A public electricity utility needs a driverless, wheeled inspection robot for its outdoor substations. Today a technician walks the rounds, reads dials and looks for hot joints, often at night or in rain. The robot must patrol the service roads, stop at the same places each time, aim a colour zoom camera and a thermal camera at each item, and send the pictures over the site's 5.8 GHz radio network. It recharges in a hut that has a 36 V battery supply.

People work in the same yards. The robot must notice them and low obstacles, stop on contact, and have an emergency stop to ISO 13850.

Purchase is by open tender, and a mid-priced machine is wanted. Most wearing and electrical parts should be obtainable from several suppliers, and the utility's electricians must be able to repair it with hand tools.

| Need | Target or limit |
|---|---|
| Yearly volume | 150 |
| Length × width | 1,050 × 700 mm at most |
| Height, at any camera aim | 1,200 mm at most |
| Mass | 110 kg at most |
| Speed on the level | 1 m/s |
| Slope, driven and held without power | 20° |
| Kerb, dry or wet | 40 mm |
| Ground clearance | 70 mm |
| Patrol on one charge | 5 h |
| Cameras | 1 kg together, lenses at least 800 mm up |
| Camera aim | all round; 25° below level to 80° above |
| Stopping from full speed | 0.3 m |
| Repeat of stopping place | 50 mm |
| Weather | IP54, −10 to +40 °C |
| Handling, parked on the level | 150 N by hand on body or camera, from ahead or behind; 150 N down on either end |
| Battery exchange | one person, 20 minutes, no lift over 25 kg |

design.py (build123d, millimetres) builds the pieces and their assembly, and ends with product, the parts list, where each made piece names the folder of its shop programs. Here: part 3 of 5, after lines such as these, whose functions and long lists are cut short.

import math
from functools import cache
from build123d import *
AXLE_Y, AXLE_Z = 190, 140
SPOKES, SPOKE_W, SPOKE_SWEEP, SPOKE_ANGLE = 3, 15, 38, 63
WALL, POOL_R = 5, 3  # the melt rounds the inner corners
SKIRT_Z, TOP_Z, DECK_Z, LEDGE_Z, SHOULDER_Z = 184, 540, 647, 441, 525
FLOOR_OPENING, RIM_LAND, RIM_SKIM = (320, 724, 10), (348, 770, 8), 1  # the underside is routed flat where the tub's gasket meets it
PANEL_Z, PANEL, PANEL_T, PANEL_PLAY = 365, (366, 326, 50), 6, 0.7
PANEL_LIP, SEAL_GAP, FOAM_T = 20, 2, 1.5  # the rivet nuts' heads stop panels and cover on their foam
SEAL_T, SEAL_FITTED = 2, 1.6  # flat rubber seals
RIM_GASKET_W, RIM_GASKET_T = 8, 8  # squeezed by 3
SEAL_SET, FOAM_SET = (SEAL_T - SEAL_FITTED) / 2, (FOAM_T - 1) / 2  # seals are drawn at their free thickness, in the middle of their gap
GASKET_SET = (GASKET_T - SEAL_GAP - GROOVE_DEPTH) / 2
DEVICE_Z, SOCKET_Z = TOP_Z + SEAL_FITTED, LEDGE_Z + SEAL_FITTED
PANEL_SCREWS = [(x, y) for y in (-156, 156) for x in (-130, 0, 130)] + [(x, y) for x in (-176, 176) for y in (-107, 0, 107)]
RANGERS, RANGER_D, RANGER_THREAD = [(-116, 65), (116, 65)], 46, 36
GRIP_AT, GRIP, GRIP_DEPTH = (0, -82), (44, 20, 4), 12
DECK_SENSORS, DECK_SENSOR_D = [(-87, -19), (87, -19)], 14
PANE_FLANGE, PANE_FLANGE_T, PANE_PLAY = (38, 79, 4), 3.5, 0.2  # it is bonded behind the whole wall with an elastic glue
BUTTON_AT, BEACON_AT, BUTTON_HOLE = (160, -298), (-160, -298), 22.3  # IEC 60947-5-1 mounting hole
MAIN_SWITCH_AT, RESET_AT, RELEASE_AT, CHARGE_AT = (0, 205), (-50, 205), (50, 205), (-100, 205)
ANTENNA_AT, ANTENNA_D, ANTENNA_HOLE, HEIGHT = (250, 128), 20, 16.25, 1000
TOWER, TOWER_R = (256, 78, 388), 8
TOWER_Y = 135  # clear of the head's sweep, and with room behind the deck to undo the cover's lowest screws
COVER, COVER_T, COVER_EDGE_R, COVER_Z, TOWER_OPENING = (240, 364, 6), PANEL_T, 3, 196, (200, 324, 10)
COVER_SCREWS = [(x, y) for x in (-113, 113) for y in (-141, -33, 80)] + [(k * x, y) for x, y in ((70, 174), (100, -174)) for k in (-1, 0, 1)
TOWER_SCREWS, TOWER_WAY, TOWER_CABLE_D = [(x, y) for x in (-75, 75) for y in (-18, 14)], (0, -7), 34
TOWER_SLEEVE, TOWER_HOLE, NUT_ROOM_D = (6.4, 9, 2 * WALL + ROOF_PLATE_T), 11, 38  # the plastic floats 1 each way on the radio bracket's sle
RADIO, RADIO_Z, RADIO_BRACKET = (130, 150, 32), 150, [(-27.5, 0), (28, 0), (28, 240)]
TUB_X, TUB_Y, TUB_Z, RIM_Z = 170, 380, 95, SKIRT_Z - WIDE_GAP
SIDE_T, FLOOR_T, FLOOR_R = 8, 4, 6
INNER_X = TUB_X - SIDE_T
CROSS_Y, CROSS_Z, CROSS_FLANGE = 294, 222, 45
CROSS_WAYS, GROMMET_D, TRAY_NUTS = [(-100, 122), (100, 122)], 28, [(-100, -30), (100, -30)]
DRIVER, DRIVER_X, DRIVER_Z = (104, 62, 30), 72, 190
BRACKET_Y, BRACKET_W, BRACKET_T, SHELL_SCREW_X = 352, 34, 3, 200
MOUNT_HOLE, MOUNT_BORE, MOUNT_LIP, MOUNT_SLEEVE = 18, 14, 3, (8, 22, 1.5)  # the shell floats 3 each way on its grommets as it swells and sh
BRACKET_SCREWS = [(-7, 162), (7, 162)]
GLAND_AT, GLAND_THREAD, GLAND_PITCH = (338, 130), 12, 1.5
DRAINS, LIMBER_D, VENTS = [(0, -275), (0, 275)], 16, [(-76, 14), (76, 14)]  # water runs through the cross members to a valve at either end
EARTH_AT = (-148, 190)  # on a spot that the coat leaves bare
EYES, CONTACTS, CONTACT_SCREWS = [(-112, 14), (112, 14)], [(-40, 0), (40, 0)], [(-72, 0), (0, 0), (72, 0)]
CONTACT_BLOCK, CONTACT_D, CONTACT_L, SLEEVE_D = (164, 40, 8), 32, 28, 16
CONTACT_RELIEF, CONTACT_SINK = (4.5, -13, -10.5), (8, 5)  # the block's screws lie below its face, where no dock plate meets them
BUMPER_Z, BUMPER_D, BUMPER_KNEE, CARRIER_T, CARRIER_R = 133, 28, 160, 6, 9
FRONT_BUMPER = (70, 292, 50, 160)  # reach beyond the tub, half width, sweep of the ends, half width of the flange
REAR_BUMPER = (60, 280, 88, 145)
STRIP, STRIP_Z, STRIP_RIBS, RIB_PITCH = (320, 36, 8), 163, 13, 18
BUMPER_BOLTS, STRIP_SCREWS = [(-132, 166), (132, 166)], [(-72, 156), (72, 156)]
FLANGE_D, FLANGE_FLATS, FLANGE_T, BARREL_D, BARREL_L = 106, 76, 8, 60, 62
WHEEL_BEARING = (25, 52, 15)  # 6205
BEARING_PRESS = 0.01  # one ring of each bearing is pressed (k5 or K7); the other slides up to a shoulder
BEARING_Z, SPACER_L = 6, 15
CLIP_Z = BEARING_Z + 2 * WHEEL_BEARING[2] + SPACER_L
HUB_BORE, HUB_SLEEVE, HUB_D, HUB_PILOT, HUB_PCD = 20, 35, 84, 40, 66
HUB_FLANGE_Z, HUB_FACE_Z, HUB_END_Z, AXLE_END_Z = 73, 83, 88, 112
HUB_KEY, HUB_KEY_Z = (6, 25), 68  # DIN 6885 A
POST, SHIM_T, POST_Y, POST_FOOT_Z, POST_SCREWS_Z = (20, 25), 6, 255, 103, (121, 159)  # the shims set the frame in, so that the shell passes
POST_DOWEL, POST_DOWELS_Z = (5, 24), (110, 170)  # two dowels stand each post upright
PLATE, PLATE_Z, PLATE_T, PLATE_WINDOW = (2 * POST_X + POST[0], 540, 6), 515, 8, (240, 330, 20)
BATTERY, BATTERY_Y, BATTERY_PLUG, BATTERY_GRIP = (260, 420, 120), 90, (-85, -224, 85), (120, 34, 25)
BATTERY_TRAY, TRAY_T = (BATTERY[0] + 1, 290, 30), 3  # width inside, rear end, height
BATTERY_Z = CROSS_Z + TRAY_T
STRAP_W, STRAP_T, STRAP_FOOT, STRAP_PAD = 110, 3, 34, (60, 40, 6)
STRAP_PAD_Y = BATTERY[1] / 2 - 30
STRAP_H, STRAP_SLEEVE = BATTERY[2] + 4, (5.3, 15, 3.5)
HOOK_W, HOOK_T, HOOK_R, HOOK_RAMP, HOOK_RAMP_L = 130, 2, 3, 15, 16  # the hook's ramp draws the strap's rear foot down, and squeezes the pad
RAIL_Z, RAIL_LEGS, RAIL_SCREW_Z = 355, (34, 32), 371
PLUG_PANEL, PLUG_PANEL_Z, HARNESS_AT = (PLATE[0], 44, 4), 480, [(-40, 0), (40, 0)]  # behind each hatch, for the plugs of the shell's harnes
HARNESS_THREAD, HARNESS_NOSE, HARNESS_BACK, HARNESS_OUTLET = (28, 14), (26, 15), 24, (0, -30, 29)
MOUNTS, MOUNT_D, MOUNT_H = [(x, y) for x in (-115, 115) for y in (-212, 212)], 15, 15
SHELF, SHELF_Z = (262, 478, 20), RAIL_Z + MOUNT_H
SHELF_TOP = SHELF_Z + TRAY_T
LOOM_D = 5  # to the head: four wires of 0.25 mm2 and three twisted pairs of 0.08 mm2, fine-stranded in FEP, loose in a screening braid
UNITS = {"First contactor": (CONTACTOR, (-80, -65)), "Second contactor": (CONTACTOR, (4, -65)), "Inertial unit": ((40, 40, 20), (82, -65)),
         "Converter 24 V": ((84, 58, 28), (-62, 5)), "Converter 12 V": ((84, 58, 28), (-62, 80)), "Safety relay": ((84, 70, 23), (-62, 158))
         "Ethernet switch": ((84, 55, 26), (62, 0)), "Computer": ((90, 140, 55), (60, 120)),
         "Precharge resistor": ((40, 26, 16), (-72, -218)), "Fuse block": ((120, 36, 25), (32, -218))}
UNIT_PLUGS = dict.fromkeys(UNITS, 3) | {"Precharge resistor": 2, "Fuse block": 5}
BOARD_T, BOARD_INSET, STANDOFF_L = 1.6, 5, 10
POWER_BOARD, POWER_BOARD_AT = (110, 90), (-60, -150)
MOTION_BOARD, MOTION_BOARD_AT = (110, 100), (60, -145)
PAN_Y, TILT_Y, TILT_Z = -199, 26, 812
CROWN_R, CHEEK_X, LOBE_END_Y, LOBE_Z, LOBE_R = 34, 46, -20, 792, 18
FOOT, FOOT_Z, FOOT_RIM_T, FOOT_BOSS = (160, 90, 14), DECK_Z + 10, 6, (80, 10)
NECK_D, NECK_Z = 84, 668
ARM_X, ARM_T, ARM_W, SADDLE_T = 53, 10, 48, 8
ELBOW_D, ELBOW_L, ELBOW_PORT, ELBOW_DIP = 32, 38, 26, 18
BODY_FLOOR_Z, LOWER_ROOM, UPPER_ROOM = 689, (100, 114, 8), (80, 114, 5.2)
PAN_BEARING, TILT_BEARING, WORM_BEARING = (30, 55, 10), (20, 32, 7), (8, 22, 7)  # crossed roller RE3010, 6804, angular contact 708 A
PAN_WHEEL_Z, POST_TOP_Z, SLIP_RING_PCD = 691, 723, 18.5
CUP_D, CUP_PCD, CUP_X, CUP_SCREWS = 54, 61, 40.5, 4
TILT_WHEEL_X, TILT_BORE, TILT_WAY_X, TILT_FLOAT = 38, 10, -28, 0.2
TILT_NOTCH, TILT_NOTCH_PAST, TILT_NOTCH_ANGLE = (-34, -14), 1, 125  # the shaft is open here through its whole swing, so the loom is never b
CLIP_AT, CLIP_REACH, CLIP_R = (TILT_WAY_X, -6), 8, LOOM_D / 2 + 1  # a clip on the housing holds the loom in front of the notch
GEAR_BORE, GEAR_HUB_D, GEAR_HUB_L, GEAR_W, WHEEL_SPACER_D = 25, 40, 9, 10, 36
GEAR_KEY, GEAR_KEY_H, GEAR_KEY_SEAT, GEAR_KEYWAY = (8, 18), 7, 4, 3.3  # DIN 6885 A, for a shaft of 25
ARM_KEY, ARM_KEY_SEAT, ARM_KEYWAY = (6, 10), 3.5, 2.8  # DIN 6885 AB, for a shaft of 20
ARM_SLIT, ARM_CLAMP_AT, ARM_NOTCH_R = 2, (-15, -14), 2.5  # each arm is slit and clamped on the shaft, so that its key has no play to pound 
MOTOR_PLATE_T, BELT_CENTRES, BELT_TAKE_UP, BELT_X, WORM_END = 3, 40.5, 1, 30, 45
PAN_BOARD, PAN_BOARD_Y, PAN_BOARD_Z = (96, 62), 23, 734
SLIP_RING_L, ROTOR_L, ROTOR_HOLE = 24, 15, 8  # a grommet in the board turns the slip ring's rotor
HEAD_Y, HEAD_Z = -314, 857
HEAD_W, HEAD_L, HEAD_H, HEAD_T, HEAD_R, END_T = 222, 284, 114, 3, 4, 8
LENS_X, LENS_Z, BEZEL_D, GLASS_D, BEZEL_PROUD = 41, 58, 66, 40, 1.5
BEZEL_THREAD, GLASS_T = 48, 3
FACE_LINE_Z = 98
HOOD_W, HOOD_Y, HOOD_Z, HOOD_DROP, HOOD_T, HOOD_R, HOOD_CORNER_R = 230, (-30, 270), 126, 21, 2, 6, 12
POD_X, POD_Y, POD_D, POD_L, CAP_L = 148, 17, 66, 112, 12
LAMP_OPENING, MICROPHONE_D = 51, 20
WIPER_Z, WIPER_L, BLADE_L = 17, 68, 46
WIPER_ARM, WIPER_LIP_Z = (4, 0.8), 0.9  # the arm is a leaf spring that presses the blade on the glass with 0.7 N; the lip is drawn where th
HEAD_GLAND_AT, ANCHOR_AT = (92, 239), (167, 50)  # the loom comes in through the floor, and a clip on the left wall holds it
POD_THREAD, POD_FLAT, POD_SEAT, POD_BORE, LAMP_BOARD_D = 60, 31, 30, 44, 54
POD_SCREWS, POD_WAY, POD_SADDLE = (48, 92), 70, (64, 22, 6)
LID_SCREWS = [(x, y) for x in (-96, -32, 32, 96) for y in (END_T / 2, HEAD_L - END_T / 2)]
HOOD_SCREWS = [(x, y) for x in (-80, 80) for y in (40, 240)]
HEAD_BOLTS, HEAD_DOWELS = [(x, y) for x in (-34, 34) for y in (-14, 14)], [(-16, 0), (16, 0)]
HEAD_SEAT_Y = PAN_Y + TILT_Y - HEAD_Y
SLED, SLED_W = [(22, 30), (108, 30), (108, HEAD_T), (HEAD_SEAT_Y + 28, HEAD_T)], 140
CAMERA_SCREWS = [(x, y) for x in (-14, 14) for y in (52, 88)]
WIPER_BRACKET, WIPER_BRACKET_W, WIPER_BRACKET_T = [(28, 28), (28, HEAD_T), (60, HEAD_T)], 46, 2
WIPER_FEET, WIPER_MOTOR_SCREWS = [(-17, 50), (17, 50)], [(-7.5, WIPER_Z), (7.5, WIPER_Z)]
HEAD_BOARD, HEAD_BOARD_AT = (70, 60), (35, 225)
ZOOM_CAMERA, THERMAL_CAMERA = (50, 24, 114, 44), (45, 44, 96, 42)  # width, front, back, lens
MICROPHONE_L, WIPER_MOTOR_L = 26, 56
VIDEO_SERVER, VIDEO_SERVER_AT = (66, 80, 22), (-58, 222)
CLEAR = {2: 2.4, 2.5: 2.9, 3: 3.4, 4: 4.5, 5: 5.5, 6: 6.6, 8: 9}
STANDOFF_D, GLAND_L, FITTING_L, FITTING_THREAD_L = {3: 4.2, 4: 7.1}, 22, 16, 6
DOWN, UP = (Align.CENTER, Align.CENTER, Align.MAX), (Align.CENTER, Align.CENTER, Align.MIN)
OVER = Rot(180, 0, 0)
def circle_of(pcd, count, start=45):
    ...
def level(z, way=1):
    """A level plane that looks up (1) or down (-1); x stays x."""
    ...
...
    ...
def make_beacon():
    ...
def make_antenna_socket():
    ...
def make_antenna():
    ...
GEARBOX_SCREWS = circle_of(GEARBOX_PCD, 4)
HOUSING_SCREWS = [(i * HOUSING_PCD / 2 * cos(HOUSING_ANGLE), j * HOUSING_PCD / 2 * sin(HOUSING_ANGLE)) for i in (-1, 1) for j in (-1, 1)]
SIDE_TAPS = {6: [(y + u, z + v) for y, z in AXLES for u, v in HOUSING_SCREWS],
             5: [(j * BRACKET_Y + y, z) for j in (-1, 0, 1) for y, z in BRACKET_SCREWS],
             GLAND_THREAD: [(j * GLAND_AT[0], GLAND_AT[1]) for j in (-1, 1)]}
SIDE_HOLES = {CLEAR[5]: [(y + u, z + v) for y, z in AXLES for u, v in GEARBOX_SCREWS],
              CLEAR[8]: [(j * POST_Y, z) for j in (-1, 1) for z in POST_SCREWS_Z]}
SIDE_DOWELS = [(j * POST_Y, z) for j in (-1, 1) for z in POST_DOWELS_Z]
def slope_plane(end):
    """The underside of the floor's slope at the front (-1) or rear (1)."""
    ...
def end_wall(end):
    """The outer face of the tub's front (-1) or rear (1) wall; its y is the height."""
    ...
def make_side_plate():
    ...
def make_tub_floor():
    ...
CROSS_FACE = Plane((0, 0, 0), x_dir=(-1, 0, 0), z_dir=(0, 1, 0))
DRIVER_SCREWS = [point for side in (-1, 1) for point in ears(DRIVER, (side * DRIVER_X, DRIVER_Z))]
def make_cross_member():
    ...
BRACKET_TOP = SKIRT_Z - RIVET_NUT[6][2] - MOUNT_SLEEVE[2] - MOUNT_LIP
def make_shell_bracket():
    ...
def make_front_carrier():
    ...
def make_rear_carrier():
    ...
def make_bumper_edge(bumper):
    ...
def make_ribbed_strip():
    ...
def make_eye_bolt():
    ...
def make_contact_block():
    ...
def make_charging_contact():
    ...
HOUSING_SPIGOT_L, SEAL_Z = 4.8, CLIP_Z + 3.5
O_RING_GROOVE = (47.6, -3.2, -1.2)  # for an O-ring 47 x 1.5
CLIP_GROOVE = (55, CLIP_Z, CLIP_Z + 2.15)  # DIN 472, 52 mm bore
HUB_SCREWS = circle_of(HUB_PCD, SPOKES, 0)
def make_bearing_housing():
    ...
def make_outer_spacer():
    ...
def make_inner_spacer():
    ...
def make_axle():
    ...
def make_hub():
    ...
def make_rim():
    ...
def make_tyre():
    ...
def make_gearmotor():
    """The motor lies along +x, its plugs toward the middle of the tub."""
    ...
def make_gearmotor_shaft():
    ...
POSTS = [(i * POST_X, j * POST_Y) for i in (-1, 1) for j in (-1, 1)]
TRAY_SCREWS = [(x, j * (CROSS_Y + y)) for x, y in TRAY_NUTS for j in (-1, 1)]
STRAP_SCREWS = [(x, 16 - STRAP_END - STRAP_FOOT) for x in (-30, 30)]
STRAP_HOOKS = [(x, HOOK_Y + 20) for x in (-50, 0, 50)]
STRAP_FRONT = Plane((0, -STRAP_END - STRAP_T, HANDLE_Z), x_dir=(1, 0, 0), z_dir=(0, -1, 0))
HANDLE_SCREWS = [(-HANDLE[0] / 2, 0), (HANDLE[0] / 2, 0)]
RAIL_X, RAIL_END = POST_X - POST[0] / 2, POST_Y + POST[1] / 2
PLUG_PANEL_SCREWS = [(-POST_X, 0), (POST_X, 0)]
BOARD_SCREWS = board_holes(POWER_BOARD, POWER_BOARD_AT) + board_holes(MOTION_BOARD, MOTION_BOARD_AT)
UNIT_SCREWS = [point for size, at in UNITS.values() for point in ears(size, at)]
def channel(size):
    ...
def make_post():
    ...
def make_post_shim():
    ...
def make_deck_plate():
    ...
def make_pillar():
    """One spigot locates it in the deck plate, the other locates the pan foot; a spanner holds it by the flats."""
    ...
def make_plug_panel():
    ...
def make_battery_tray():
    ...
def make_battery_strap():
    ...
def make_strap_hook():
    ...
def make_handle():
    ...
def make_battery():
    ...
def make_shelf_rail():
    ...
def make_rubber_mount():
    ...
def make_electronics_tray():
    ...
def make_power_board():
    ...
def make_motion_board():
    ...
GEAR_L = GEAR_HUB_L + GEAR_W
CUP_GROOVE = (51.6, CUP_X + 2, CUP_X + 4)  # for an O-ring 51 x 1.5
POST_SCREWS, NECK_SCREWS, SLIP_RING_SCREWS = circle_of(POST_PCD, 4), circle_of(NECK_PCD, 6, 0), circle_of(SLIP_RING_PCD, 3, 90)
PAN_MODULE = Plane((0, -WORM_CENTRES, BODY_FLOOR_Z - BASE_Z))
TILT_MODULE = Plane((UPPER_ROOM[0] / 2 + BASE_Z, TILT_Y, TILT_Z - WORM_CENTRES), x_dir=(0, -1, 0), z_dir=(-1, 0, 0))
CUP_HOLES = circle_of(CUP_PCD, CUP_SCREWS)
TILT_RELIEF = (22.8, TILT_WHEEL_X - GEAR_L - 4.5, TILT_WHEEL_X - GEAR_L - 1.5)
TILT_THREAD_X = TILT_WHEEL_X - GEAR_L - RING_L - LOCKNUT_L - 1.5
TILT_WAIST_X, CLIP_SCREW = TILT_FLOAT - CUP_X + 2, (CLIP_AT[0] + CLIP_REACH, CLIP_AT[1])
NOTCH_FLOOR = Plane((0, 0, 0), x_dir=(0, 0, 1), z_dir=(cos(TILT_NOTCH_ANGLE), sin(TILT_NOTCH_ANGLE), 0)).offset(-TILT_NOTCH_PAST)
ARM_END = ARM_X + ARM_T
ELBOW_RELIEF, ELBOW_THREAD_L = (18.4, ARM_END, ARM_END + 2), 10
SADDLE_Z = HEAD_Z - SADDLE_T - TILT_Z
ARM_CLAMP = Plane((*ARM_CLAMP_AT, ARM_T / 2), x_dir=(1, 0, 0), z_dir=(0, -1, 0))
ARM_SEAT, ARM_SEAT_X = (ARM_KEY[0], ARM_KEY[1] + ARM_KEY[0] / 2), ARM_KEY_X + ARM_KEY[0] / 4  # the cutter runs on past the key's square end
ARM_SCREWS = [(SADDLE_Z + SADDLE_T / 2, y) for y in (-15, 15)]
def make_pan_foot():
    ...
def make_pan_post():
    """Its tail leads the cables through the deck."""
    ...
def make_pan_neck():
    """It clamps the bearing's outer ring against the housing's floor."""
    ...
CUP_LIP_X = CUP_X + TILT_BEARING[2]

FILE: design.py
@cache
def make_bearing_cup():
    """Along z, measured from the middle of the housing."""
    seat, spigot, end = TILT_BEARING[1] - BEARING_PRESS, CUP_D - 0.04, ARM_X - 0.5
    with BuildPart() as cup:
        turned((seat, CUP_X, 0.4), (spigot, CUP_X, 0.5), (spigot, CUP_GROOVE[1]), CUP_GROOVE[:2], CUP_GROOVE[::2], (spigot, CUP_GROOVE[2]), (spigot, CHEEK_X),
               (2 * CROWN_R, CHEEK_X), (2 * CROWN_R, CHEEK_X + 4, 0.5), (38, CHEEK_X + 4), (38, end, 0.5), (28, end, 0.4), (28, CUP_LIP_X), (seat, CUP_LIP_X))
        holes(level(CHEEK_X + 4), CUP_HOLES, CLEAR[3], 4)
    return cup.part


@cache
def make_tilt_shaft():
    """Along z, measured from the middle of the housing; the keys lie toward +x, and +y is ahead. Its waist passes the tilt motor."""
    journal, end = TILT_BEARING[0], ARM_END + ELBOW_THREAD_L
    with BuildPart() as shaft:
        turned((0, -ARM_END), (journal, -ARM_END, 0.8), (journal, TILT_FLOAT - CUP_X), (23, TILT_FLOAT - CUP_X), (23, TILT_WAIST_X), (journal, TILT_WAIST_X),
               (journal, TILT_THREAD_X), (GEAR_BORE, TILT_THREAD_X, 1), (GEAR_BORE, TILT_RELIEF[1]),
               TILT_RELIEF[:2], TILT_RELIEF[::2], (GEAR_BORE, TILT_RELIEF[2]), (GEAR_BORE, TILT_WHEEL_X), (28, TILT_WHEEL_X), (28, CUP_X - 1), (23, CUP_X - 1), (23, CUP_X),
               (journal, CUP_X), (journal, ARM_END), ELBOW_RELIEF[:2], ELBOW_RELIEF[::2], (journal, ELBOW_RELIEF[2]), (journal, end, 0.8),
               (TILT_BORE, end, 0.5), (TILT_BORE, TILT_WAY_X), (0, TILT_WAY_X - 0.3 * TILT_BORE))
        key_seat(GEAR_KEY, GEAR_BORE, TILT_WHEEL_X - GEAR_L / 2, GEAR_KEY_SEAT)
        for side in (-1, 1):
            key_seat(ARM_SEAT, journal, side * ARM_SEAT_X, ARM_KEY_SEAT)
        with Locations(NOTCH_FLOOR):
            block((TILT_NOTCH[1] - TILT_NOTCH[0], 2 * journal, journal), (sum(TILT_NOTCH) / 2, 0, 0), Mode.SUBTRACT)
    return shaft.part


@cache
def make_cable_clip():
    """Lies on z = 0, its loop along y and its screw toward +x."""
    with BuildPart() as clip:
        with BuildSketch(Plane.XZ):
            with Locations((0, CLIP_R)):
                Circle(CLIP_R)
            Rectangle(CLIP_REACH + 4, 2, align=(Align.MIN, Align.MIN))
            with Locations((0, CLIP_R)):
                Circle(LOOM_D / 2 + 0.05, mode=Mode.SUBTRACT)
        extrude(amount=3, both=True)
        holes(level(2), [(CLIP_REACH, 0)], CLEAR[3], 2)
    return clip.part


@cache
def make_tilt_arm():
    """The head lies toward +x."""
    with BuildPart() as arm:
        with BuildSketch():
            Circle(ARM_W / 2)
            Rectangle(SADDLE_Z + SADDLE_T, ARM_W, align=(Align.MIN, Align.CENTER))
            Rectangle(ARM_W, ARM_SLIT, align=(Align.MAX, Align.CENTER), mode=Mode.SUBTRACT)
            with Locations((ARM_CLAMP_AT[0] + 5 + ARM_NOTCH_R, ARM_CLAMP_AT[1])):  # the seat of the clamp screw's head
                RectangleRounded(ARM_W, ARM_W, ARM_NOTCH_R, align=Align.MAX, mode=Mode.SUBTRACT)
        extrude(amount=ARM_T)
        holes(level(ARM_T), [(0, 0)], TILT_BEARING[0], ARM_T)
        keyway(ARM_KEY[0], TILT_BEARING[0] / 2 + ARM_KEYWAY, 0, ARM_T)
        holes(level(ARM_T), ARM_SCREWS, CLEAR[4], ARM_T)
        holes(ARM_CLAMP, [(0, 0)], CLEAR[5], -ARM_CLAMP_AT[1])
        holes(ARM_CLAMP, [(0, 0)], 5, ARM_W)
    return arm.part


@cache
def make_head_saddle():
    with BuildPart() as saddle:
        block((2 * ARM_X, ARM_W, SADDLE_T))
        holes(level(SADDLE_T), HEAD_BOLTS, 6, SADDLE_T)
        holes(level(SADDLE_T), HEAD_DOWELS, 4, SADDLE_T)
        for side in (-1, 1):
            blind_threads(Plane((side * ARM_X, 0, SADDLE_T / 2), x_dir=(0, 1, 0), z_dir=(side, 0, 0)), [(y, 0) for _, y in ARM_SCREWS], 4, 10)
    return saddle.part


ELBOW_FACE = Plane((ELBOW_D / 2 - 3, 0, ELBOW_PORT), x_dir=(0, 1, 0), z_dir=(1, 0, 0))
ELBOW_LOCK = Plane((0, ELBOW_D / 2, 6), x_dir=(1, 0, 0), z_dir=(0, 1, 0))  # a set screw keeps the elbow pointing at the head's gland

@cache
def make_cable_elbow():
    with BuildPart() as elbow:
        turned((20, 0, 0.5), (ELBOW_D, 0, 0.5), (ELBOW_D, ELBOW_L, 2), (0, ELBOW_L), (0, ELBOW_L - 5), (14, ELBOW_L - 5), (14, ELBOW_THREAD_L + 4),
               (19, ELBOW_THREAD_L + 4), (19, ELBOW_THREAD_L + 2), (20, ELBOW_THREAD_L + 2))
        holes(ELBOW_FACE.offset(4), [(0, 0)], 18, 4)
        holes(ELBOW_FACE, [(0, 0)], GLAND_THREAD, 10)  # M12 x 1.5 conduit fitting
        holes(ELBOW_LOCK, [(0, 0)], 4, 8)
    return elbow.part


@cache
def make_board_spacer():
    length = PAN_BOARD_Z - BODY_FLOOR_Z
    with BuildPart() as spacer:
        hexagon(5.5, 0, length)
        Cylinder(1.5, 6, align=DOWN)
        holes(level(length), [(0, 0)], 3, 8)
    return spacer.part


@cache
def make_slip_ring():
    with BuildPart() as ring:
        turned((5.2, -SLIP_RING_L), (12.5, -SLIP_RING_L), (12.5, 0), (23, 0), (23, 2), (5.2, 2))
        holes(level(2), SLIP_RING_SCREWS, CLEAR[2], 2)
    return ring.part


@cache
def make_slip_ring_rotor():
    with BuildPart() as rotor:
        turned((0, -22), (5.1, -22), (5.1, ROTOR_L, 0.3), (0, ROTOR_L))
    return rotor.part


def make_pan_tilt_board():
    return make_board(PAN_BOARD, (0, -PAN_BOARD_Y))


# ------------------------------------------------------------------ head

LENSES = [(-LENS_X, LENS_Z), (LENS_X, LENS_Z)]
HEAD_SEAT = [(x, HEAD_SEAT_Y + y) for x, y in HEAD_BOLTS]
HEAD_TUB = channel((HEAD_W, 0, HEAD_H))
HOOD = [(x, HOOD_Z - z) for x, z in channel((HOOD_W, 0, HOOD_DROP))][::-1]
END_SCREWS = sorted({x for x, _ in LID_SCREWS})
END_TOP = Plane((0, HEAD_H, END_T / 2), x_dir=(1, 0, 0), z_dir=(0, 1, 0))
WIPER_FACE = Plane((0, WIPER_BRACKET[0][0], 0), x_dir=(1, 0, 0), z_dir=(0, -1, 0))
LID_SLEEVE = (4.1, 5.5, 2)  # stops the lid with its gasket squeezed by a third
LID_Z, END_EDGE_R, BUSH_D, WIPER_SHAFT_D, WIPER_ARM_Z = HEAD_H + LID_SLEEVE[2], 3, 9, 5, 6


@cache
def make_head_tub():
    with BuildPart() as tub:
        extrude(folded(HEAD_TUB, HEAD_T, HEAD_R, Plane.XZ.offset(-END_T)), amount=HEAD_L - 2 * END_T, dir=(0, 1, 0))
        floor = level(HEAD_T)
        holes(floor, HEAD_SEAT, CLEAR[6], HEAD_T)
        holes(floor, [(x, HEAD_SEAT_Y + y) for x, y in HEAD_DOWELS], 4.2, HEAD_T)
        holes(floor, [HEAD_GLAND_AT], GLAND_THREAD + 0.3, HEAD_T)
        holes(floor, [(LENS_X + x, y) for x, y in WIPER_FEET], 3, HEAD_T)
        holes(floor, ears(VIDEO_SERVER, VIDEO_SERVER_AT), 4, HEAD_T)
        holes(floor, board_holes(HEAD_BOARD, HEAD_BOARD_AT), STANDOFF_D[3], HEAD_T)
        holes(Plane.YZ.offset(HEAD_W / 2), [(POD_Y + y, LENS_Z) for y in POD_SCREWS], CLEAR[5], HEAD_W)
        holes(Plane.YZ.offset(HEAD_W / 2), [(POD_Y + POD_WAY, LENS_Z)], 8, HEAD_W)
        holes(Plane.YZ.offset(HEAD_W / 2), [ANCHOR_AT], CLEAR[3], HEAD_T)
    return tub.part


@cache
def make_head_back():
    with BuildPart() as plate:
        extrude(outline([HEAD_TUB[0], *[(*corner, HEAD_R + HEAD_T) for corner in HEAD_TUB[1:3]], HEAD_TUB[3]]), amount=END_T, dir=(0, 0, 1))
        fillet(plate.faces().sort_by(Axis.Z)[-1].edges().sort_by(Axis.Y)[:-1], END_EDGE_R)
        blind_threads(END_TOP, [(x, 0) for x in END_SCREWS], 4, 10)
    return plate.part


@cache
def make_head_front():
    with BuildPart() as plate:
        add(make_head_back())
        holes(level(END_T), LENSES, BEZEL_THREAD + 0.3, END_T)
        holes(level(END_T), [(LENS_X, WIPER_Z)], BUSH_D, END_T)
        block((HEAD_W, 2, 1), (0, FACE_LINE_Z, END_T - 0.5), Mode.SUBTRACT)
    return plate.part


@cache
def make_head_lid():
    with BuildPart() as lid:
        extrude(rounded((HEAD_W, HEAD_L, END_EDGE_R), at=(0, HEAD_L / 2)), amount=HEAD_T)
        holes(level(HEAD_T), LID_SCREWS, CLEAR[4], HEAD_T)
        holes(level(HEAD_T), HOOD_SCREWS, STANDOFF_D[4], HEAD_T)
    return lid.part


@cache
def make_lid_gasket():
    at = (0, HEAD_L / 2)
    return gasket(rounded((HEAD_W, HEAD_L, END_EDGE_R), at=at), rounded((HEAD_W - 12, HEAD_L - 20, 3), at=at), LID_SCREWS, *LID_SLEEVE[1:])


@cache
def make_hood():
    low = HOOD_Z - HOOD_DROP
    with BuildPart() as hood:
        extrude(folded(HOOD, HOOD_T, HOOD_R, Plane.XZ.offset(-HOOD_Y[0])), amount=HOOD_Y[1] - HOOD_Y[0], dir=(0, 1, 0))
        fillet(hood.edges().filter_by(Axis.X).filter_by_position(Axis.Z, low - 0.1, low + 0.1), HOOD_CORNER_R)
        holes(level(HOOD_Z), HOOD_SCREWS, CLEAR[4], HOOD_T)
    return hood.part


BEZEL_L, BEZEL_THREAD_L, WINDOW_NUT = END_T + 7, 9, (60, 5, 54)


@cache
def make_window_ring():
    seat = BEZEL_PROUD - GLASS_T - 0.1
    with BuildPart() as ring:
        turned((GLASS_D - 3, -BEZEL_L, 0.3), (BEZEL_THREAD, -BEZEL_L, 0.8), (BEZEL_THREAD, 0), (BEZEL_D, 0), (BEZEL_D, BEZEL_PROUD, 1), (GLASS_D + 0.2, BEZEL_PROUD, 0.3),
               (GLASS_D + 0.2, seat), (GLASS_D - 3, seat))
    return ring.part


@cache
def make_window_nut():
    outside, length, pins = WINDOW_NUT
    with BuildPart() as nut:
        add(make_ring(BEZEL_THREAD, outside, length, 0.3))
        holes(level(length), circle_of(pins, 2, 0), 3, length)
    return nut.part


@cache
def make_disc(d, thickness):
    with BuildPart() as disc:
        turned((0, 0), (d, 0, 0.3), (d, thickness), (0, thickness))
    return disc.part


@cache
def make_camera_sled():
    with BuildPart() as sled:
        extrude(folded(SLED, HEAD_T, HEAD_R), amount=SLED_W / 2, both=True)
        holes(level(2 * HEAD_T), HEAD_SEAT, CLEAR[6], HEAD_T)
        holes(level(SLED[0][1] + HEAD_T), [(at + x, y) for at, _ in LENSES for x, y in CAMERA_SCREWS], CLEAR[3], HEAD_T)
    return sled.part


def camera(width, start, end, lens_d):
    """Stands on the sled and looks along -y."""
    axis_z = LENS_Z - SLED[0][1] - HEAD_T
    with BuildPart() as unit:
        extrude(rounded((width, 2 * axis_z, 4), Plane.XZ.offset(-start), (0, axis_z)), amount=start - end)
        with Locations(Plane.XZ.offset(-start)), Locations((0, axis_z)):
            Cylinder(lens_d / 2, start - 18, align=UP)
            Cylinder(17, start - 4, align=UP)
        holes(level(0, -1), [(x, -y) for x, y in CAMERA_SCREWS], 3, 5)
        block((20, 4, 10), (0, end + 2, axis_z - 5))
    return unit.part


@cache
def make_zoom_camera():
    return camera(*ZOOM_CAMERA)


@cache
def make_thermal_camera():
    return camera(*THERMAL_CAMERA)


@cache
def make_pad(size):
    with BuildPart() as pad:
        extrude(rounded((*size[:2], 3)), amount=size[2])
    return pad.part


def make_head_board():
    return make_board(HEAD_BOARD)


POD_SIDE = Plane((POD_FLAT, 0, 0), x_dir=(0, 0, 1), z_dir=(1, 0, 0))
CAP_SPIGOT_L, POD_RELIEF = 9, (POD_THREAD + 0.6, CAP_L + 9, CAP_L + 12)
CAP_RELIEF, POD_MOUTH = (POD_THREAD - 1.6, CAP_L, CAP_L + 2.8), POD_THREAD + 1.6  # between them lies an O-ring 58 x 2


@cache
def make_pod():
    """Along z, from the face of its cap; the flat toward +x."""
    with BuildPart() as pod:
        turned((POD_THREAD, CAP_RELIEF[2]), (POD_MOUTH, CAP_RELIEF[2]), (POD_MOUTH, CAP_L, 0.4), (POD_D, CAP_L, 0.3),
               (POD_D, POD_L, 3), (0, POD_L), (0, POD_L - 6), (POD_BORE, POD_L - 6), (POD_BORE, POD_SEAT),
               (LAMP_BOARD_D + 1, POD_SEAT), (LAMP_BOARD_D + 1, POD_RELIEF[2]), POD_RELIEF[::2], POD_RELIEF[:2], (POD_THREAD, POD_RELIEF[1]))
        block((10, POD_D, POD_SADDLE[0] + 2), (POD_FLAT + 5, 0, POD_WAY - POD_SADDLE[0] / 2 - 1), Mode.SUBTRACT)
        holes(POD_SIDE, [(z, 0) for z in POD_SCREWS], 5, 12)
        holes(POD_SIDE, [(POD_WAY, 0)], 8, 12)
    return pod.part


def pod_cap(opening, face):
    bore, end = LAMP_BOARD_D + 1, CAP_L + CAP_SPIGOT_L
    with BuildPart() as cap:
        turned((opening, 0, 0.5), (POD_D, 0, 1.5), (POD_D, CAP_L, 0.3), CAP_RELIEF[:2], CAP_RELIEF[::2], (POD_THREAD, CAP_RELIEF[2]), (POD_THREAD, end, 0.7),
               (bore, end), (bore, face), (opening, face))
    return cap.part


@cache
def make_lamp_cap():
    return pod_cap(LAMP_OPENING, 2)


@cache
def make_microphone_cap():
    return pod_cap(MICROPHONE_D + 0.2, 5)


@cache
def make_pod_saddle():
    with BuildPart() as saddle:
        extrude(rounded((*POD_SADDLE[:2], 3)), amount=POD_SADDLE[2])
        holes(level(POD_SADDLE[2]), [(z - POD_WAY, 0) for z in POD_SCREWS], CLEAR[5], POD_SADDLE[2])
        holes(level(POD_SADDLE[2]), [(0, 0)], 8, POD_SADDLE[2])
    return saddle.part


LEDS = circle_of(29, 4)


@cache
def make_lamp_board():
    with BuildPart() as board:
        Cylinder(LAMP_BOARD_D / 2, BOARD_T, align=UP)
    return board.part


@cache
def make_reflector():
    depth = POD_SEAT - BOARD_T - 6
    with BuildPart() as reflector:
        Cylinder(LAMP_BOARD_D / 2 - 1, depth, align=UP)
        with Locations(*LEDS):
            Cone(4.5, 10, depth, align=UP, mode=Mode.SUBTRACT)
    return reflector.part


@cache
def make_microphone():
    with BuildPart() as capsule:
        turned((0, 1), (MICROPHONE_D - 5, 1, 0.5), (MICROPHONE_D - 5, -2), (MICROPHONE_D - 2, -2), (MICROPHONE_D - 2, 0), (MICROPHONE_D, 0), (MICROPHONE_D, -MICROPHONE_L), (0, -MICROPHONE_L))
    return capsule.part


# The wiper's pieces lie along z, measured outward from the head's face.
WIPER_COUPLING, WIPER_SET_Z, WIPER_FLAT, WIPER_TIP_Z = (10, -25, -END_T - 2.2), -21, 1.55, WIPER_ARM_Z + 6.5
WIPER_SEAT_END, BLADE_Y = WIPER_ARM_Z + WIPER_ARM[1] + 0.5, BLADE_L / 2 - WIPER_L


@cache
def make_wiper_bush():
    with BuildPart() as bush:
        turned((WIPER_SHAFT_D, 1.5), (BUSH_D + 0.03, 1.5, 0.5), (BUSH_D + 0.03, -END_T), (12, -END_T), (12, -END_T - 2, 0.3), (WIPER_SHAFT_D + 1.6, -END_T - 2),
               (WIPER_SHAFT_D + 1.6, -END_T - 0.7), (WIPER_SHAFT_D, -END_T - 0.7))
    return bush.part


@cache
def make_wiper_shaft():
    d, start, end = WIPER_COUPLING
    journal, seat_end = WIPER_SHAFT_D - 0.05, WIPER_SEAT_END
    with BuildPart() as shaft:
        turned((0, start + 11), (3.8, start + 11), (3.8, start + 10), (4, start + 10), (4, start), (d, start, 0.5), (d, end, 0.3), (journal, end), (journal, WIPER_ARM_Z), (3.9, WIPER_ARM_Z), (3.9, seat_end),
               (2.3, seat_end), (2.3, seat_end + 1.1), (3, seat_end + 1.1), (3, WIPER_TIP_Z, 0.4), (0, WIPER_TIP_Z))
        block((1, 4, seat_end - WIPER_ARM_Z), (WIPER_FLAT + 0.5, 0, WIPER_ARM_Z), Mode.SUBTRACT)
        holes(Plane.YZ.offset(d / 2), [(0, WIPER_SET_Z)], 3, d / 2)
    return shaft.part


@cache
def make_wiper_arm():
    """Reaches along -y, to the middle of the blade."""
    with BuildPart() as arm:
        with BuildSketch():
            Circle(5)
            Rectangle(WIPER_ARM[0], 2 - BLADE_Y, align=(Align.CENTER, Align.MAX))
            Circle(2.1, mode=Mode.SUBTRACT)
            with Locations((WIPER_FLAT + 0.65, 0)):
                Rectangle(1, 3)
        extrude(amount=WIPER_ARM[1])
    return arm.part


@cache
def make_wiper_blade():
    """It hangs on a short neck at its middle, about which it rocks to lie flat on the window."""
    back = WIPER_ARM_Z - 1.5
    side = [(3, back), (3, back - 1.5), (1, back - 2), (0.3, WIPER_LIP_Z)]
    with BuildPart() as blade:
        extrude(outline(side + [(-x, z) for x, z in side[::-1]], Plane.XZ.offset(-BLADE_Y)), amount=BLADE_L / 2 - 1, both=True)
        block((6, 1.5, 1), (0, BLADE_Y, back))
        block((6, 5, 0.5), (0, BLADE_Y, WIPER_ARM_Z - 0.5))
    return blade.part


@cache
def make_wiper_bracket():
    with BuildPart() as bracket:
        extrude(folded(WIPER_BRACKET, WIPER_BRACKET_T, WIPER_BRACKET_T), amount=WIPER_BRACKET_W / 2, both=True)
        holes(WIPER_FACE, [(0, WIPER_Z)], 7.3, WIPER_BRACKET_T)
        holes(WIPER_FACE, WIPER_MOTOR_SCREWS, CLEAR[2.5], WIPER_BRACKET_T)
        holes(level(HEAD_T + WIPER_BRACKET_T), WIPER_FEET, CLEAR[3], WIPER_BRACKET_T)
    return bracket.part


@cache
def make_wiper_motor():
    with BuildPart() as motor:
        turned((4.1, 1.5), (7, 1.5), (7, 0), (20, 0, 0.5), (20, -WIPER_MOTOR_L, 0.5), (0, -WIPER_MOTOR_L), (0, -6), (4.1, -6))
        holes(Plane.XY, [(x, 0) for x, _ in WIPER_MOTOR_SCREWS], 2.5, 5)
    return motor.part


@cache
def make_wiper_motor_shaft():
    with BuildPart() as shaft:
        turned((0, -5.9), (4, -5.9), (4, 13, 0.3), (0, 13))
        block((1, 4, 9), (2, 0, 4), Mode.SUBTRACT)
    return shaft.part


# ------------------------------------------------------------------ assembly


def spots(frame, points, z=0, over=False):
    """Places on a frame, upright or turned over."""
    frame = frame.location if isinstance(frame, Plane) else frame
    return [frame * Pos(x, y, z) * (OVER if over else Pos()) for x, y in points]


def each(frames, z=0, over=False):
    return [spots(frame, [(0, 0)], z, over)[0] for frame in frames]


def cap_screw(d, length):
    return make_screw("ISO4762", d, length)


def button_screw(d, length):
    return make_screw("ISO7380", d, length)


if __name__ == "__main__":
    WORLD, ABOUT = Pos(), Rot(0, 0, 180)
    CORNERS = {"front left": (1, -1), "front right": (-1, -1), "rear left": (1, 1), "rear right": (-1, 1)}
    STATIONS = [Plane((i * TUB_X, j * AXLE_Y, AXLE_Z), x_dir=(0, -j, 0), z_dir=(i, 0, 0)).location for i, j in CORNERS.values()]
    WHEELS = [Plane((i * TUB_X, j * AXLE_Y, AXLE_Z), x_dir=(0, i, 0), z_dir=(i, 0, 0)).location * Rot(0, 0, SPOKE_ANGLE) for i, j in CORNERS.values()]
    SIDES = [Plane((i * TUB_X, 0, 0), x_dir=(0, i, 0), z_dir=(i, 0, 0)) for i in (1, -1)]
    CROSSES = [ABOUT * Pos(0, CROSS_Y, 0), Pos(0, CROSS_Y, 0)]
    BUMPERS = [Pos(0, -TUB_Y - FRONT_BUMPER[0], BUMPER_Z), ABOUT * Pos(0, -TUB_Y - REAR_BUMPER[0], BUMPER_Z)]
    BRACKETS = [Pos(i * TUB_X, j * BRACKET_Y, 0) * (WORLD if i > 0 else ABOUT) for i in (-1, 1) for j in (-1, 0, 1)]
    TOWER_AT = Pos(0, TOWER_Y, TOP_Z)
    COVER_AT, RADIO_AT = TOWER_AT * TOWER_FACE.location, TOWER_AT * Pos(0, 0, WALL) * RADIO_FACE.location
    PANEL_AT = PANEL_PLANE.offset(-PANEL_T).location
    DEVICE_SEATS = [(Pos(*at, TOP_Z), WALL) for at in DEVICES]  # each with what its nut clamps
    DEVICE_SEATS += [(TOWER_AT * Pos(0, 0, TOWER[2]), WALL + SEAL_FITTED), (Pos(0, 0, TUB_Z) * OVER, FLOOR_T)]
    RECEIVER_AT, TAG_READER_AT = (seat * Pos(0, 0, SEAL_FITTED) for seat, _ in DEVICE_SEATS[-2:])
    PACK = Pos(0, BATTERY_Y, BATTERY_Z)
    PAN = Pos(0, PAN_Y, 0)
    POST_AT = PAN * Rot(0, 0, 90)
    TILT = PAN * Plane((0, TILT_Y, TILT_Z), x_dir=(0, 0, 1), z_dir=(1, 0, 0)).location
    CUPS, ARMS = [TILT, TILT * OVER], [TILT * Pos(0, 0, ARM_X), TILT * Pos(0, 0, -ARM_END)]
    GEARS = [POST_AT * Pos(0, 0, PAN_WHEEL_Z), TILT * Pos(0, 0, TILT_WHEEL_X) * OVER]
    MODULES = [PAN * PAN_MODULE.location, PAN * TILT_MODULE.location]
    WORMS = [module * Plane.YZ.location for module in MODULES]
    MOTORS = [worm * Pos(0, BELT_CENTRES, 0) for worm in WORMS]
    RADIAL = Plane.YZ.location
    EARTH = CROSSES[0] * CROSS_FACE.location * Pos(*EARTH_AT)
    PLUG_FACES = [Plane((0, end * (RAIL_END + TRAY_T), PLUG_PANEL_Z), x_dir=(-end, 0, 0), z_dir=(0, end, 0)) for end in (-1, 1)]
    HARNESS = dict(zip(("nose", "hatch", "tail", "power"), [at for face in PLUG_FACES for at in spots(face, HARNESS_AT)]))
    *SIGNALS, POWER = HARNESS.values()
    LOW_RANGER = PANEL_PLANE.location * Pos(*GRIP_AT, -GRIP_DEPTH)
    ELBOW = TILT * Pos(0, 0, ARM_END) * Rot(0, 0, -90 - ELBOW_DIP)
    HEAD = Pos(0, HEAD_Y, HEAD_Z)
    FACE = HEAD * Plane.XZ.location
    ANCHOR = HEAD * Plane((HEAD_W / 2 - HEAD_T, *ANCHOR_AT), x_dir=(0, 0, -1), z_dir=(-1, 0, 0)).location
    CLIPS = [PAN * Pos(*CLIP_AT, TILT_Z) * OVER, ANCHOR * Pos(-CLIP_REACH, 0)]
    PODS = [HEAD * Plane((i * POD_X, POD_Y, LENS_Z), x_dir=(-i, 0, 0), z_dir=(0, 1, 0)).location for i in (1, -1)]
    WIPER = FACE * Pos(LENS_X, WIPER_Z, 0) * Rot(0, 0, -90)
    WIPER_MOTOR_Z = -WIPER_BRACKET[0][0] - WIPER_BRACKET_T
    CAMERAS = spots(HEAD, [(LENS_X, 0), (-LENS_X, 0)], SLED[0][1] + HEAD_T)
    unit = {name: Pos(*at, SHELF_TOP) * make_unit(size, 11 * (name == "Computer"), UNIT_PLUGS[name]) for name, (size, at) in UNITS.items()}

    assembly = Compound(children=[
        WORLD * make_tub_floor(),  # Tub floor-1
        *[turn * Plane.YZ.offset(INNER_X).location * make_side_plate() for turn in (WORLD, ABOUT)],  # Side plate
        *[at * make_cross_member() for at in CROSSES],  # Cross member
        *[at * make_clinch_nut(6) for end in (-1, 1) for at in spots(end_wall(end), BUMPER_BOLTS, -FLOOR_T, True)],  # Bumper nut
        *[at * make_clinch_nut(5) for end in (-1, 1) for at in spots(end_wall(end), STRIP_SCREWS, -FLOOR_T, True)],  # Carrier nut
        *[at * make_clinch_nut(6) for at in spots(slope_plane(-1), EYES, -FLOOR_T, True)],  # Eye nut
        *[at * make_clinch_nut(4) for cross in CROSSES for at in spots(cross, TRAY_NUTS, CROSS_Z - FLOOR_T, True)],  # Tray nut
        *[at * make_grommet(GROMMET_D, FLOOR_T, 22) for cross in CROSSES for at in spots(cross * CROSS_FACE.location, CROSS_WAYS, -FLOOR_T)],  # Tub grommet
        *[at * make_eye_bolt() for at in spots(slope_plane(-1), EYES)],  # Eye bolt
        *[at * make_vent() for at in spots(slope_plane(-1), VENTS)],  # Vent
        *[at * make_drain_valve() for at in spots(WORLD, DRAINS, TUB_Z, True)],  # Drain valve
        EARTH * Pos(0, 0, -FLOOR_T) * OVER * make_clinch_nut(5),  # Earth nut-1
        EARTH * cap_screw(5, 10),  # Earth screw-1
        TAG_READER_AT * make_tag_reader(),  # Tag reader-1
        slope_plane(1).location * OVER * make_contact_block(),  # Contact block-1
        *[at * cap_screw(4, 8) for at in spots(slope_plane(1), CONTACT_SCREWS, CONTACT_BLOCK[2] - CONTACT_SINK[1])],  # Block screw
        *[at * make_charging_contact() for at in spots(slope_plane(1), CONTACTS, CONTACT_BLOCK[2])],  # Charging contact
        *[at * make_ring(6.4, 12, 1.6) for at in spots(slope_plane(1), CONTACTS, -FLOOR_T - 4, True)],  # Contact washer
        *[at * make_nut(6, 10, 5.2, 1.8) for at in spots(slope_plane(1), CONTACTS, -FLOOR_T - 5.6, True)],  # Contact nut
        *[at * make_gland() for side in SIDES for at in spots(side, SIDE_TAPS[GLAND_THREAD])],  # Tub gland
        BUMPERS[0] * make_front_carrier(),  # Front carrier-1
        BUMPERS[1] * make_rear_carrier(),  # Rear carrier-1
        BUMPERS[0] * make_bumper_edge(FRONT_BUMPER),  # Front edge-1
        BUMPERS[1] * make_bumper_edge(REAR_BUMPER),  # Rear edge-1
        end_wall(-1).location * Pos(0, STRIP_Z, CARRIER_T) * make_ribbed_strip(),  # Ribbed strip-1
        *[at * make_ring(6.2, 8, STRIP[2]) for at in spots(end_wall(-1), BUMPER_BOLTS, CARRIER_T)],  # Bolt sleeve
        *[at * make_ring(5.2, 7, STRIP[2]) for at in spots(end_wall(-1), STRIP_SCREWS, CARRIER_T)],  # Screw sleeve
        *[at * make_ring(6.4, 12, 1.6) for at in spots(end_wall(-1), BUMPER_BOLTS, CARRIER_T + STRIP[2])],  # Bolt washer
        *[at * make_ring(5.3, 10, 1) for at in spots(end_wall(-1), STRIP_SCREWS, CARRIER_T + STRIP[2])],  # Screw washer
        *[at * button_screw(6, 25) for at in spots(end_wall(-1), BUMPER_BOLTS, CARRIER_T + STRIP[2] + 1.6)],  # Front bumper bolt
        *[at * button_screw(5, 25) for at in spots(end_wall(-1), STRIP_SCREWS, CARRIER_T + STRIP[2] + 1)],  # Front bumper screw
        *[at * button_screw(6, 16) for at in spots(end_wall(1), BUMPER_BOLTS, CARRIER_T)],  # Rear bumper bolt
        *[at * button_screw(5, 16) for at in spots(end_wall(1), STRIP_SCREWS, CARRIER_T)],  # Rear bumper screw
        *[at * make_shell_bracket() for at in BRACKETS],  # Shell bracket
        *[at * cap_screw(5, 10) for bracket in BRACKETS for at in spots(bracket * RADIAL, BRACKET_SCREWS, BRACKET_T)],  # Bracket screw
        *[at * make_grommet(MOUNT_HOLE, BRACKET_T, MOUNT_BORE, MOUNT_LIP) for at in spots(WORLD, SHELL_SCREWS, BRACKET_TOP - BRACKET_T)],  # Shell grommet
        *[at * make_mount_sleeve() for at in spots(WORLD, SHELL_SCREWS, BRACKET_TOP + MOUNT_LIP)],  # Shell sleeve
        *[at * make_bearing_housing() for at in STATIONS],  # Bearing housing
        *[at * make_o_ring(47, 1.5) for at in each(STATIONS, sum(O_RING_GROOVE[1:]) / 2)],  # Housing O-ring
        *[at * cap_screw(6, 16) for station in STATIONS for at in spots(station, HOUSING_SCREWS, FLANGE_T)],  # Housing screw
        *[at * Pos(0, 0, z) * make_outer_ring(WHEEL_BEARING) for at in STATIONS for z in (BEARING_Z, CLIP_Z - WHEEL_BEARING[2])],  # Wheel bearing outer
        *[at * Pos(0, 0, z) * make_inner_ring(WHEEL_BEARING) for at in WHEELS for z in (BEARING_Z, CLIP_Z - WHEEL_BEARING[2])],  # Wheel bearing inner
        *[at * make_outer_spacer() for at in each(STATIONS, BEARING_Z + WHEEL_BEARING[2])],  # Outer spacer
        *[at * make_inner_spacer() for at in each(WHEELS, BEARING_Z + WHEEL_BEARING[2])],  # Inner spacer
        *[at * make_circlip(CLIP_GROOVE[0], 46, 2) for at in each(STATIONS, CLIP_Z)],  # Wheel circlip
        *[at * make_lip_seal(HUB_SLEEVE, WHEEL_BEARING[1], 7) for at in each(STATIONS, SEAL_Z)],  # Wheel seal
        *[at * make_axle() for at in WHEELS],  # Axle
        *[at * Pos(HUB_BORE / 2 - 3.5, 0, HUB_KEY_Z) * make_key(HUB_KEY) for at in WHEELS],  # Hub key
        *[at * make_hub() for at in WHEELS],  # Hub
        *[at * cap_screw(8, 20) for wheel in WHEELS for at in spots(wheel, HUB_SCREWS, HUB_FLANGE_Z, True)],  # Hub screw
        *[at * make_rim() for at in WHEELS],  # Rim
        *[at * make_tyre() for at in WHEELS],  # Tyre
        *[at * make_ring(17, 30, 3) for at in each(WHEELS, HUB_END_Z)],  # Axle washer
        *[at * make_nut(16, 24, 14.8, 4.8) for at in each(WHEELS, HUB_END_Z + 3)],  # Axle nut
        *[at * make_gearmotor() for at in STATIONS],  # Gearmotor
        *[at * make_gearmotor_shaft() for at in WHEELS],  # Gearmotor shaft
        *[at * cap_screw(5, 25) for station in STATIONS for at in spots(station, GEARBOX_SCREWS, FLANGE_T)],  # Gearbox screw
        *[at * make_unit(DRIVER) for cross in CROSSES for at in spots(cross * CROSS_FACE.location, [(-DRIVER_X, DRIVER_Z), (DRIVER_X, DRIVER_Z)])],  # Wheel driver
        *[at * cap_screw(4, 6) for cross in CROSSES for at in spots(cross * CROSS_FACE.location, DRIVER_SCREWS, 2)],  # Driver screw
        *[at * make_post() for at in spots(WORLD, POSTS)],  # Post
        *[at * make_post_shim() for side in SIDES for at in spots(side, [(-POST_Y, 0), (POST_Y, 0)], -SIDE_T - SHIM_T)],  # Post shim
        *[at * make_dowel(*POST_DOWEL) for side in SIDES for at in spots(side, SIDE_DOWELS, 0, True)],  # Post dowel
        *[at * cap_screw(8, 30) for side in SIDES for at in spots(side, SIDE_HOLES[CLEAR[8]])],  # Post bolt
        Pos(0, 0, CROSS_Z) * make_battery_tray(),  # Battery tray-1
        *[at * make_clinch_nut(5) for at in spots(Pos(0, BATTERY_Y, 0), STRAP_SCREWS + STRAP_HOOKS, CROSS_Z, True)],  # Strap nut
        *[at * make_screw("ISO10642", 4, 10) for at in spots(WORLD, TRAY_SCREWS, BATTERY_Z)],  # Tray screw
        *[at * make_ring(*STRAP_SLEEVE) for at in spots(PACK, STRAP_HOOKS)],  # Hook sleeve
        PACK * Pos(0, 0, STRAP_SLEEVE[2]) * make_strap_hook(),  # Strap hook-1
        *[at * cap_screw(5, 12) for at in spots(PACK, STRAP_HOOKS, STRAP_SLEEVE[2] + HOOK_T)],  # Hook screw
        PACK * make_battery(),  # Battery-1
        *[Pos(0, BATTERY_Y + j * STRAP_PAD_Y, BATTERY_Z + BATTERY[2]) * make_pad(STRAP_PAD) for j in (-1, 1)],  # Strap pad

        PACK * make_battery_strap(),  # Battery strap-1
        PACK * STRAP_FRONT.location * make_handle(),  # Pull handle-1
        *[at * make_screw("ISO10642", 4, 12) for at in spots(PACK * STRAP_FRONT.location, HANDLE_SCREWS, -STRAP_T, True)],  # Handle screw
        *[at * make_star_knob() for at in spots(PACK, STRAP_SCREWS, STRAP_T)],  # Strap screw
        *[turn * Pos(RAIL_X, 0, RAIL_Z) * make_shelf_rail() for turn in (WORLD, ABOUT)],  # Shelf rail
        *[turn * at * cap_screw(6, 16) for turn in (WORLD, ABOUT) for at in spots(RADIAL, [(-POST_Y, RAIL_SCREW_Z), (POST_Y, RAIL_SCREW_Z)], RAIL_X - TRAY_T, True)],  # Rail screw
        *[at * make_clinch_nut(4) for at in spots(WORLD, MOUNTS, RAIL_Z - TRAY_T, True)],  # Mount nut
        *[at * make_rubber_mount() for at in spots(WORLD, MOUNTS, RAIL_Z)],  # Rubber mount
        Pos(0, 0, SHELF_Z) * make_electronics_tray(),  # Electronics tray-1
        *[at * make_thumb_screw(4, 8) for at in spots(WORLD, MOUNTS, SHELF_TOP)],  # Mount screw
        unit["First contactor"],  # Contactor-1
        unit["Second contactor"],  # Contactor-2
        unit["Precharge resistor"],  # Precharge resistor-1
        unit["Fuse block"],  # Fuse block-1
        unit["Converter 24 V"],  # Converter 24 V-1
        unit["Converter 12 V"],  # Converter 12 V-1
        unit["Safety relay"],  # Safety relay-1
        unit["Inertial unit"],  # Inertial unit-1
        unit["Ethernet switch"],  # Ethernet switch-1
        unit["Computer"],  # Computer-1
        *[at * make_clinch_nut(4) for at in spots(WORLD, UNIT_SCREWS, SHELF_Z, True)],  # Unit nut
        *[at * cap_screw(4, 8) for at in spots(WORLD, UNIT_SCREWS, SHELF_TOP + 2)],  # Unit screw
        *[at * make_ring(3, STANDOFF_D[3], STANDOFF_L) for at in spots(WORLD, BOARD_SCREWS, SHELF_Z)],  # Board standoff
        Pos(*POWER_BOARD_AT, SHELF_Z + STANDOFF_L) * make_power_board(),  # Power board-1
        Pos(*MOTION_BOARD_AT, SHELF_Z + STANDOFF_L) * make_motion_board(),  # Motion board-1
        *[at * cap_screw(3, 6) for at in spots(WORLD, BOARD_SCREWS, SHELF_Z + STANDOFF_L + BOARD_T)],  # Board screw
        *[at * make_plug_panel() for at in each(PLUG_FACES, -TRAY_T)],  # Plug panel
        *[at * cap_screw(5, 12) for face in PLUG_FACES for at in spots(face, PLUG_PANEL_SCREWS)],  # Plug panel screw
        *[at * make_harness_socket() for at in SIGNALS],  # Signal socket
        POWER * make_harness_socket(),  # Power socket-1
        *[at * make_nut(HARNESS_THREAD[0], 32, 5) for at in each(HARNESS.values(), -TRAY_T, True)],  # Harness nut
        *[at * make_harness_plug() for at in SIGNALS],  # Signal plug
        POWER * make_harness_plug(),  # Power plug-1
        Pos(0, 0, PLATE_Z) * make_deck_plate(),  # Deck plate-1
        *[at * button_screw(8, 20) for at in spots(WORLD, POSTS, PLATE_Z + PLATE_T)],  # Plate screw
        *[at * make_pillar() for at in spots(WORLD, PILLARS, PLATE_Z + PLATE_T)],  # Pillar
        *[at * cap_screw(8, 25) for at in spots(WORLD, PILLARS, PLATE_Z, True)],  # Pillar screw
        Pos(0, 0, (RIM_Z + SKIRT_Z + RIM_SKIM - RIM_GASKET_T) / 2) * make_rim_gasket(),  # Rim gasket-1
        WORLD * make_shell(),  # Shell-1
        *[at * make_rivet_nut(6) for at in spots(WORLD, SHELL_SCREWS, SKIRT_Z, True)],  # Shell rivet nut
        *[at * make_ring(6.6, 22, 2) for at in spots(WORLD, SHELL_SCREWS, BRACKET_TOP - BRACKET_T - MOUNT_LIP, True)],  # Shell washer
        *[at * cap_screw(6, 25) for at in spots(WORLD, SHELL_SCREWS, BRACKET_TOP - BRACKET_T - MOUNT_LIP - 2, True)],  # Shell screw
        Pos(0, 0, ROOF_PLATE_Z) * make_roof_plate(),  # Roof plate-1
        *[at * make_shoulder_window() for at in spots(PANE_PLANE, PANES, -WALL - PANE_FLANGE_T)],  # Shoulder window
        *[at * make_drop_sensor() for at in spots(PANE_PLANE, PANES, -WALL - PANE_FLANGE_T)],  # Drop sensor
        *[at * make_deck_sensor() for at in spots(DECK_FACE, DECK_SENSORS)],  # Deck sensor
        Pos(*BUTTON_AT, DEVICE_Z) * make_stop_button(),  # Stop button-1
        Pos(*BEACON_AT, DEVICE_Z) * make_beacon(),  # Beacon-1
        Pos(*MAIN_SWITCH_AT, DEVICE_Z) * make_main_switch(),  # Main switch-1
        Pos(*RESET_AT, DEVICE_Z) * make_push_button(),  # Reset button-1
        Pos(*RELEASE_AT, DEVICE_Z) * make_push_button(),  # Brake button-1
        Pos(*CHARGE_AT, DEVICE_Z) * make_charge_socket(),  # Charging socket-1
        RECEIVER_AT * make_receiver(),  # Satellite receiver-1
        *[seat * Pos(0, 0, -SEAL_SET) * make_ring(22, 29, SEAL_T) for seat, _ in DEVICE_SEATS],  # Device seal
        TOWER_AT * Pos(0, 0, TOWER[2] - WALL + SEAL_SET) * OVER * make_ring(22, 29, SEAL_T),  # Receiver washer-1
        *[seat * Pos(0, 0, -wall) * OVER * make_nut(22, 27, 5) for seat, wall in DEVICE_SEATS],  # Device nut
        Pos(*ANTENNA_AT, SOCKET_Z) * make_antenna_socket(),  # Antenna socket-1
        Pos(*ANTENNA_AT, LEDGE_Z - SEAL_SET) * make_ring(16, 25, SEAL_T),  # Socket seal-1
        Pos(*ANTENNA_AT, LEDGE_Z - WALL) * Rot(180, 0, 30) * make_nut(16, 24, 8),  # Socket nut-1
        Pos(*ANTENNA_AT, SOCKET_Z + 10) * make_antenna(),  # Antenna-1
        *[at * make_hatch_frame() for at in each(HATCHES)],  # Hatch frame
        *[at * make_rivet_nut(4, SEAL_GAP) for seat in PANEL_SEATS for at in spots(seat, PANEL_SCREWS)],  # Panel rivet nut
        *[at * make_panel_gasket() for at in each(PANEL_SEATS, -GASKET_SET)],  # Panel gasket
        PANEL_AT * make_front_panel(),  # Front panel-1
        PANEL_AT * Pos(*GRIP_AT) * make_grip_cup(),  # Grip cup-1
        LOW_RANGER * make_low_ranger(),  # Low ranger-1
        *[at * make_ranger() for at in spots(PANEL_PLANE, RANGERS, SEAL_FITTED)],  # Ranger
        *[at * make_ring(RANGER_THREAD, RANGER_D, SEAL_T) for at in spots(PANEL_PLANE, RANGERS, -SEAL_SET)],  # Ranger seal
        *[at * make_nut(RANGER_THREAD, 41, 6) for at in spots(PANEL_AT, RANGERS, 0, True)],  # Ranger nut
        TAIL_PLANE.offset(-PANEL_T).location * make_rear_panel(),  # Rear panel-1
        *[at * button_screw(4, 16) for hatch in HATCHES for at in spots(hatch, PANEL_SCREWS)],  # Panel screw
        TOWER_AT * make_tower(),  # Tower-1
        TOWER_AT * Pos(0, 0, WALL) * make_radio_bracket(),  # Radio bracket-1
        *[at * make_clinch_nut(6) for at in spots(TOWER_AT, TOWER_SCREWS, WALL + TRAY_T)],  # Tower nut
        *[at * make_ring(*TOWER_SLEEVE) for at in spots(WORLD, ROOF_SCREWS, ROOF_PLATE_Z)],  # Tower sleeve
        *[at * make_ring(6.6, 22, 2) for at in spots(WORLD, ROOF_SCREWS, ROOF_PLATE_Z, True)],  # Tower washer
        *[at * cap_screw(6, 30) for at in spots(WORLD, ROOF_SCREWS, ROOF_PLATE_Z - 2, True)],  # Tower screw
        RADIO_AT * make_unit(RADIO),  # Radio-1
        *[at * make_clinch_nut(4) for at in spots(RADIO_AT, ears(RADIO), -TRAY_T, True)],  # Radio nut
        TOWER_AT * Pos(*TOWER_WAY, WALL) * make_grommet(GROMMET_D, TRAY_T, 22),  # Tower grommet-1
        *[at * cap_screw(4, 8) for at in spots(RADIO_AT, ears(RADIO), 2)],  # Radio screw
        *[at * make_rivet_nut(4, SEAL_GAP) for at in spots(COVER_AT, COVER_SCREWS)],  # Cover rivet nut
        COVER_AT * Pos(0, 0, -GASKET_SET) * make_cover_gasket(),  # Cover gasket-1
        COVER_AT * Pos(0, 0, SEAL_GAP) * make_tower_cover(),  # Tower cover-1
        *[at * button_screw(4, 16) for at in spots(COVER_AT, COVER_SCREWS, SEAL_GAP + COVER_T)],  # Cover screw
        *[at * make_sliding_grommet() for at in spots(WORLD, DECK_HOLES, DECK_Z)],  # Deck grommet
        PAN * Pos(0, 0, FOOT_Z) * make_pan_foot(),  # Pan foot-1
        *[at * button_screw(6, 16) for at in spots(WORLD, PILLARS, FOOT_Z + FOOT_RIM_T)],  # Foot bolt
        POST_AT * make_pan_post(),  # Pan post-1
        *[at * make_screw("ISO10642", 5, 10) for at in spots(PAN, POST_SCREWS, FOOT_Z, True)],  # Pan post screw
        PAN * make_pan_neck(),  # Pan neck-1
        *[at * cap_screw(4, 16) for at in spots(PAN, NECK_SCREWS, NECK_Z + 4.5, True)],  # Neck screw
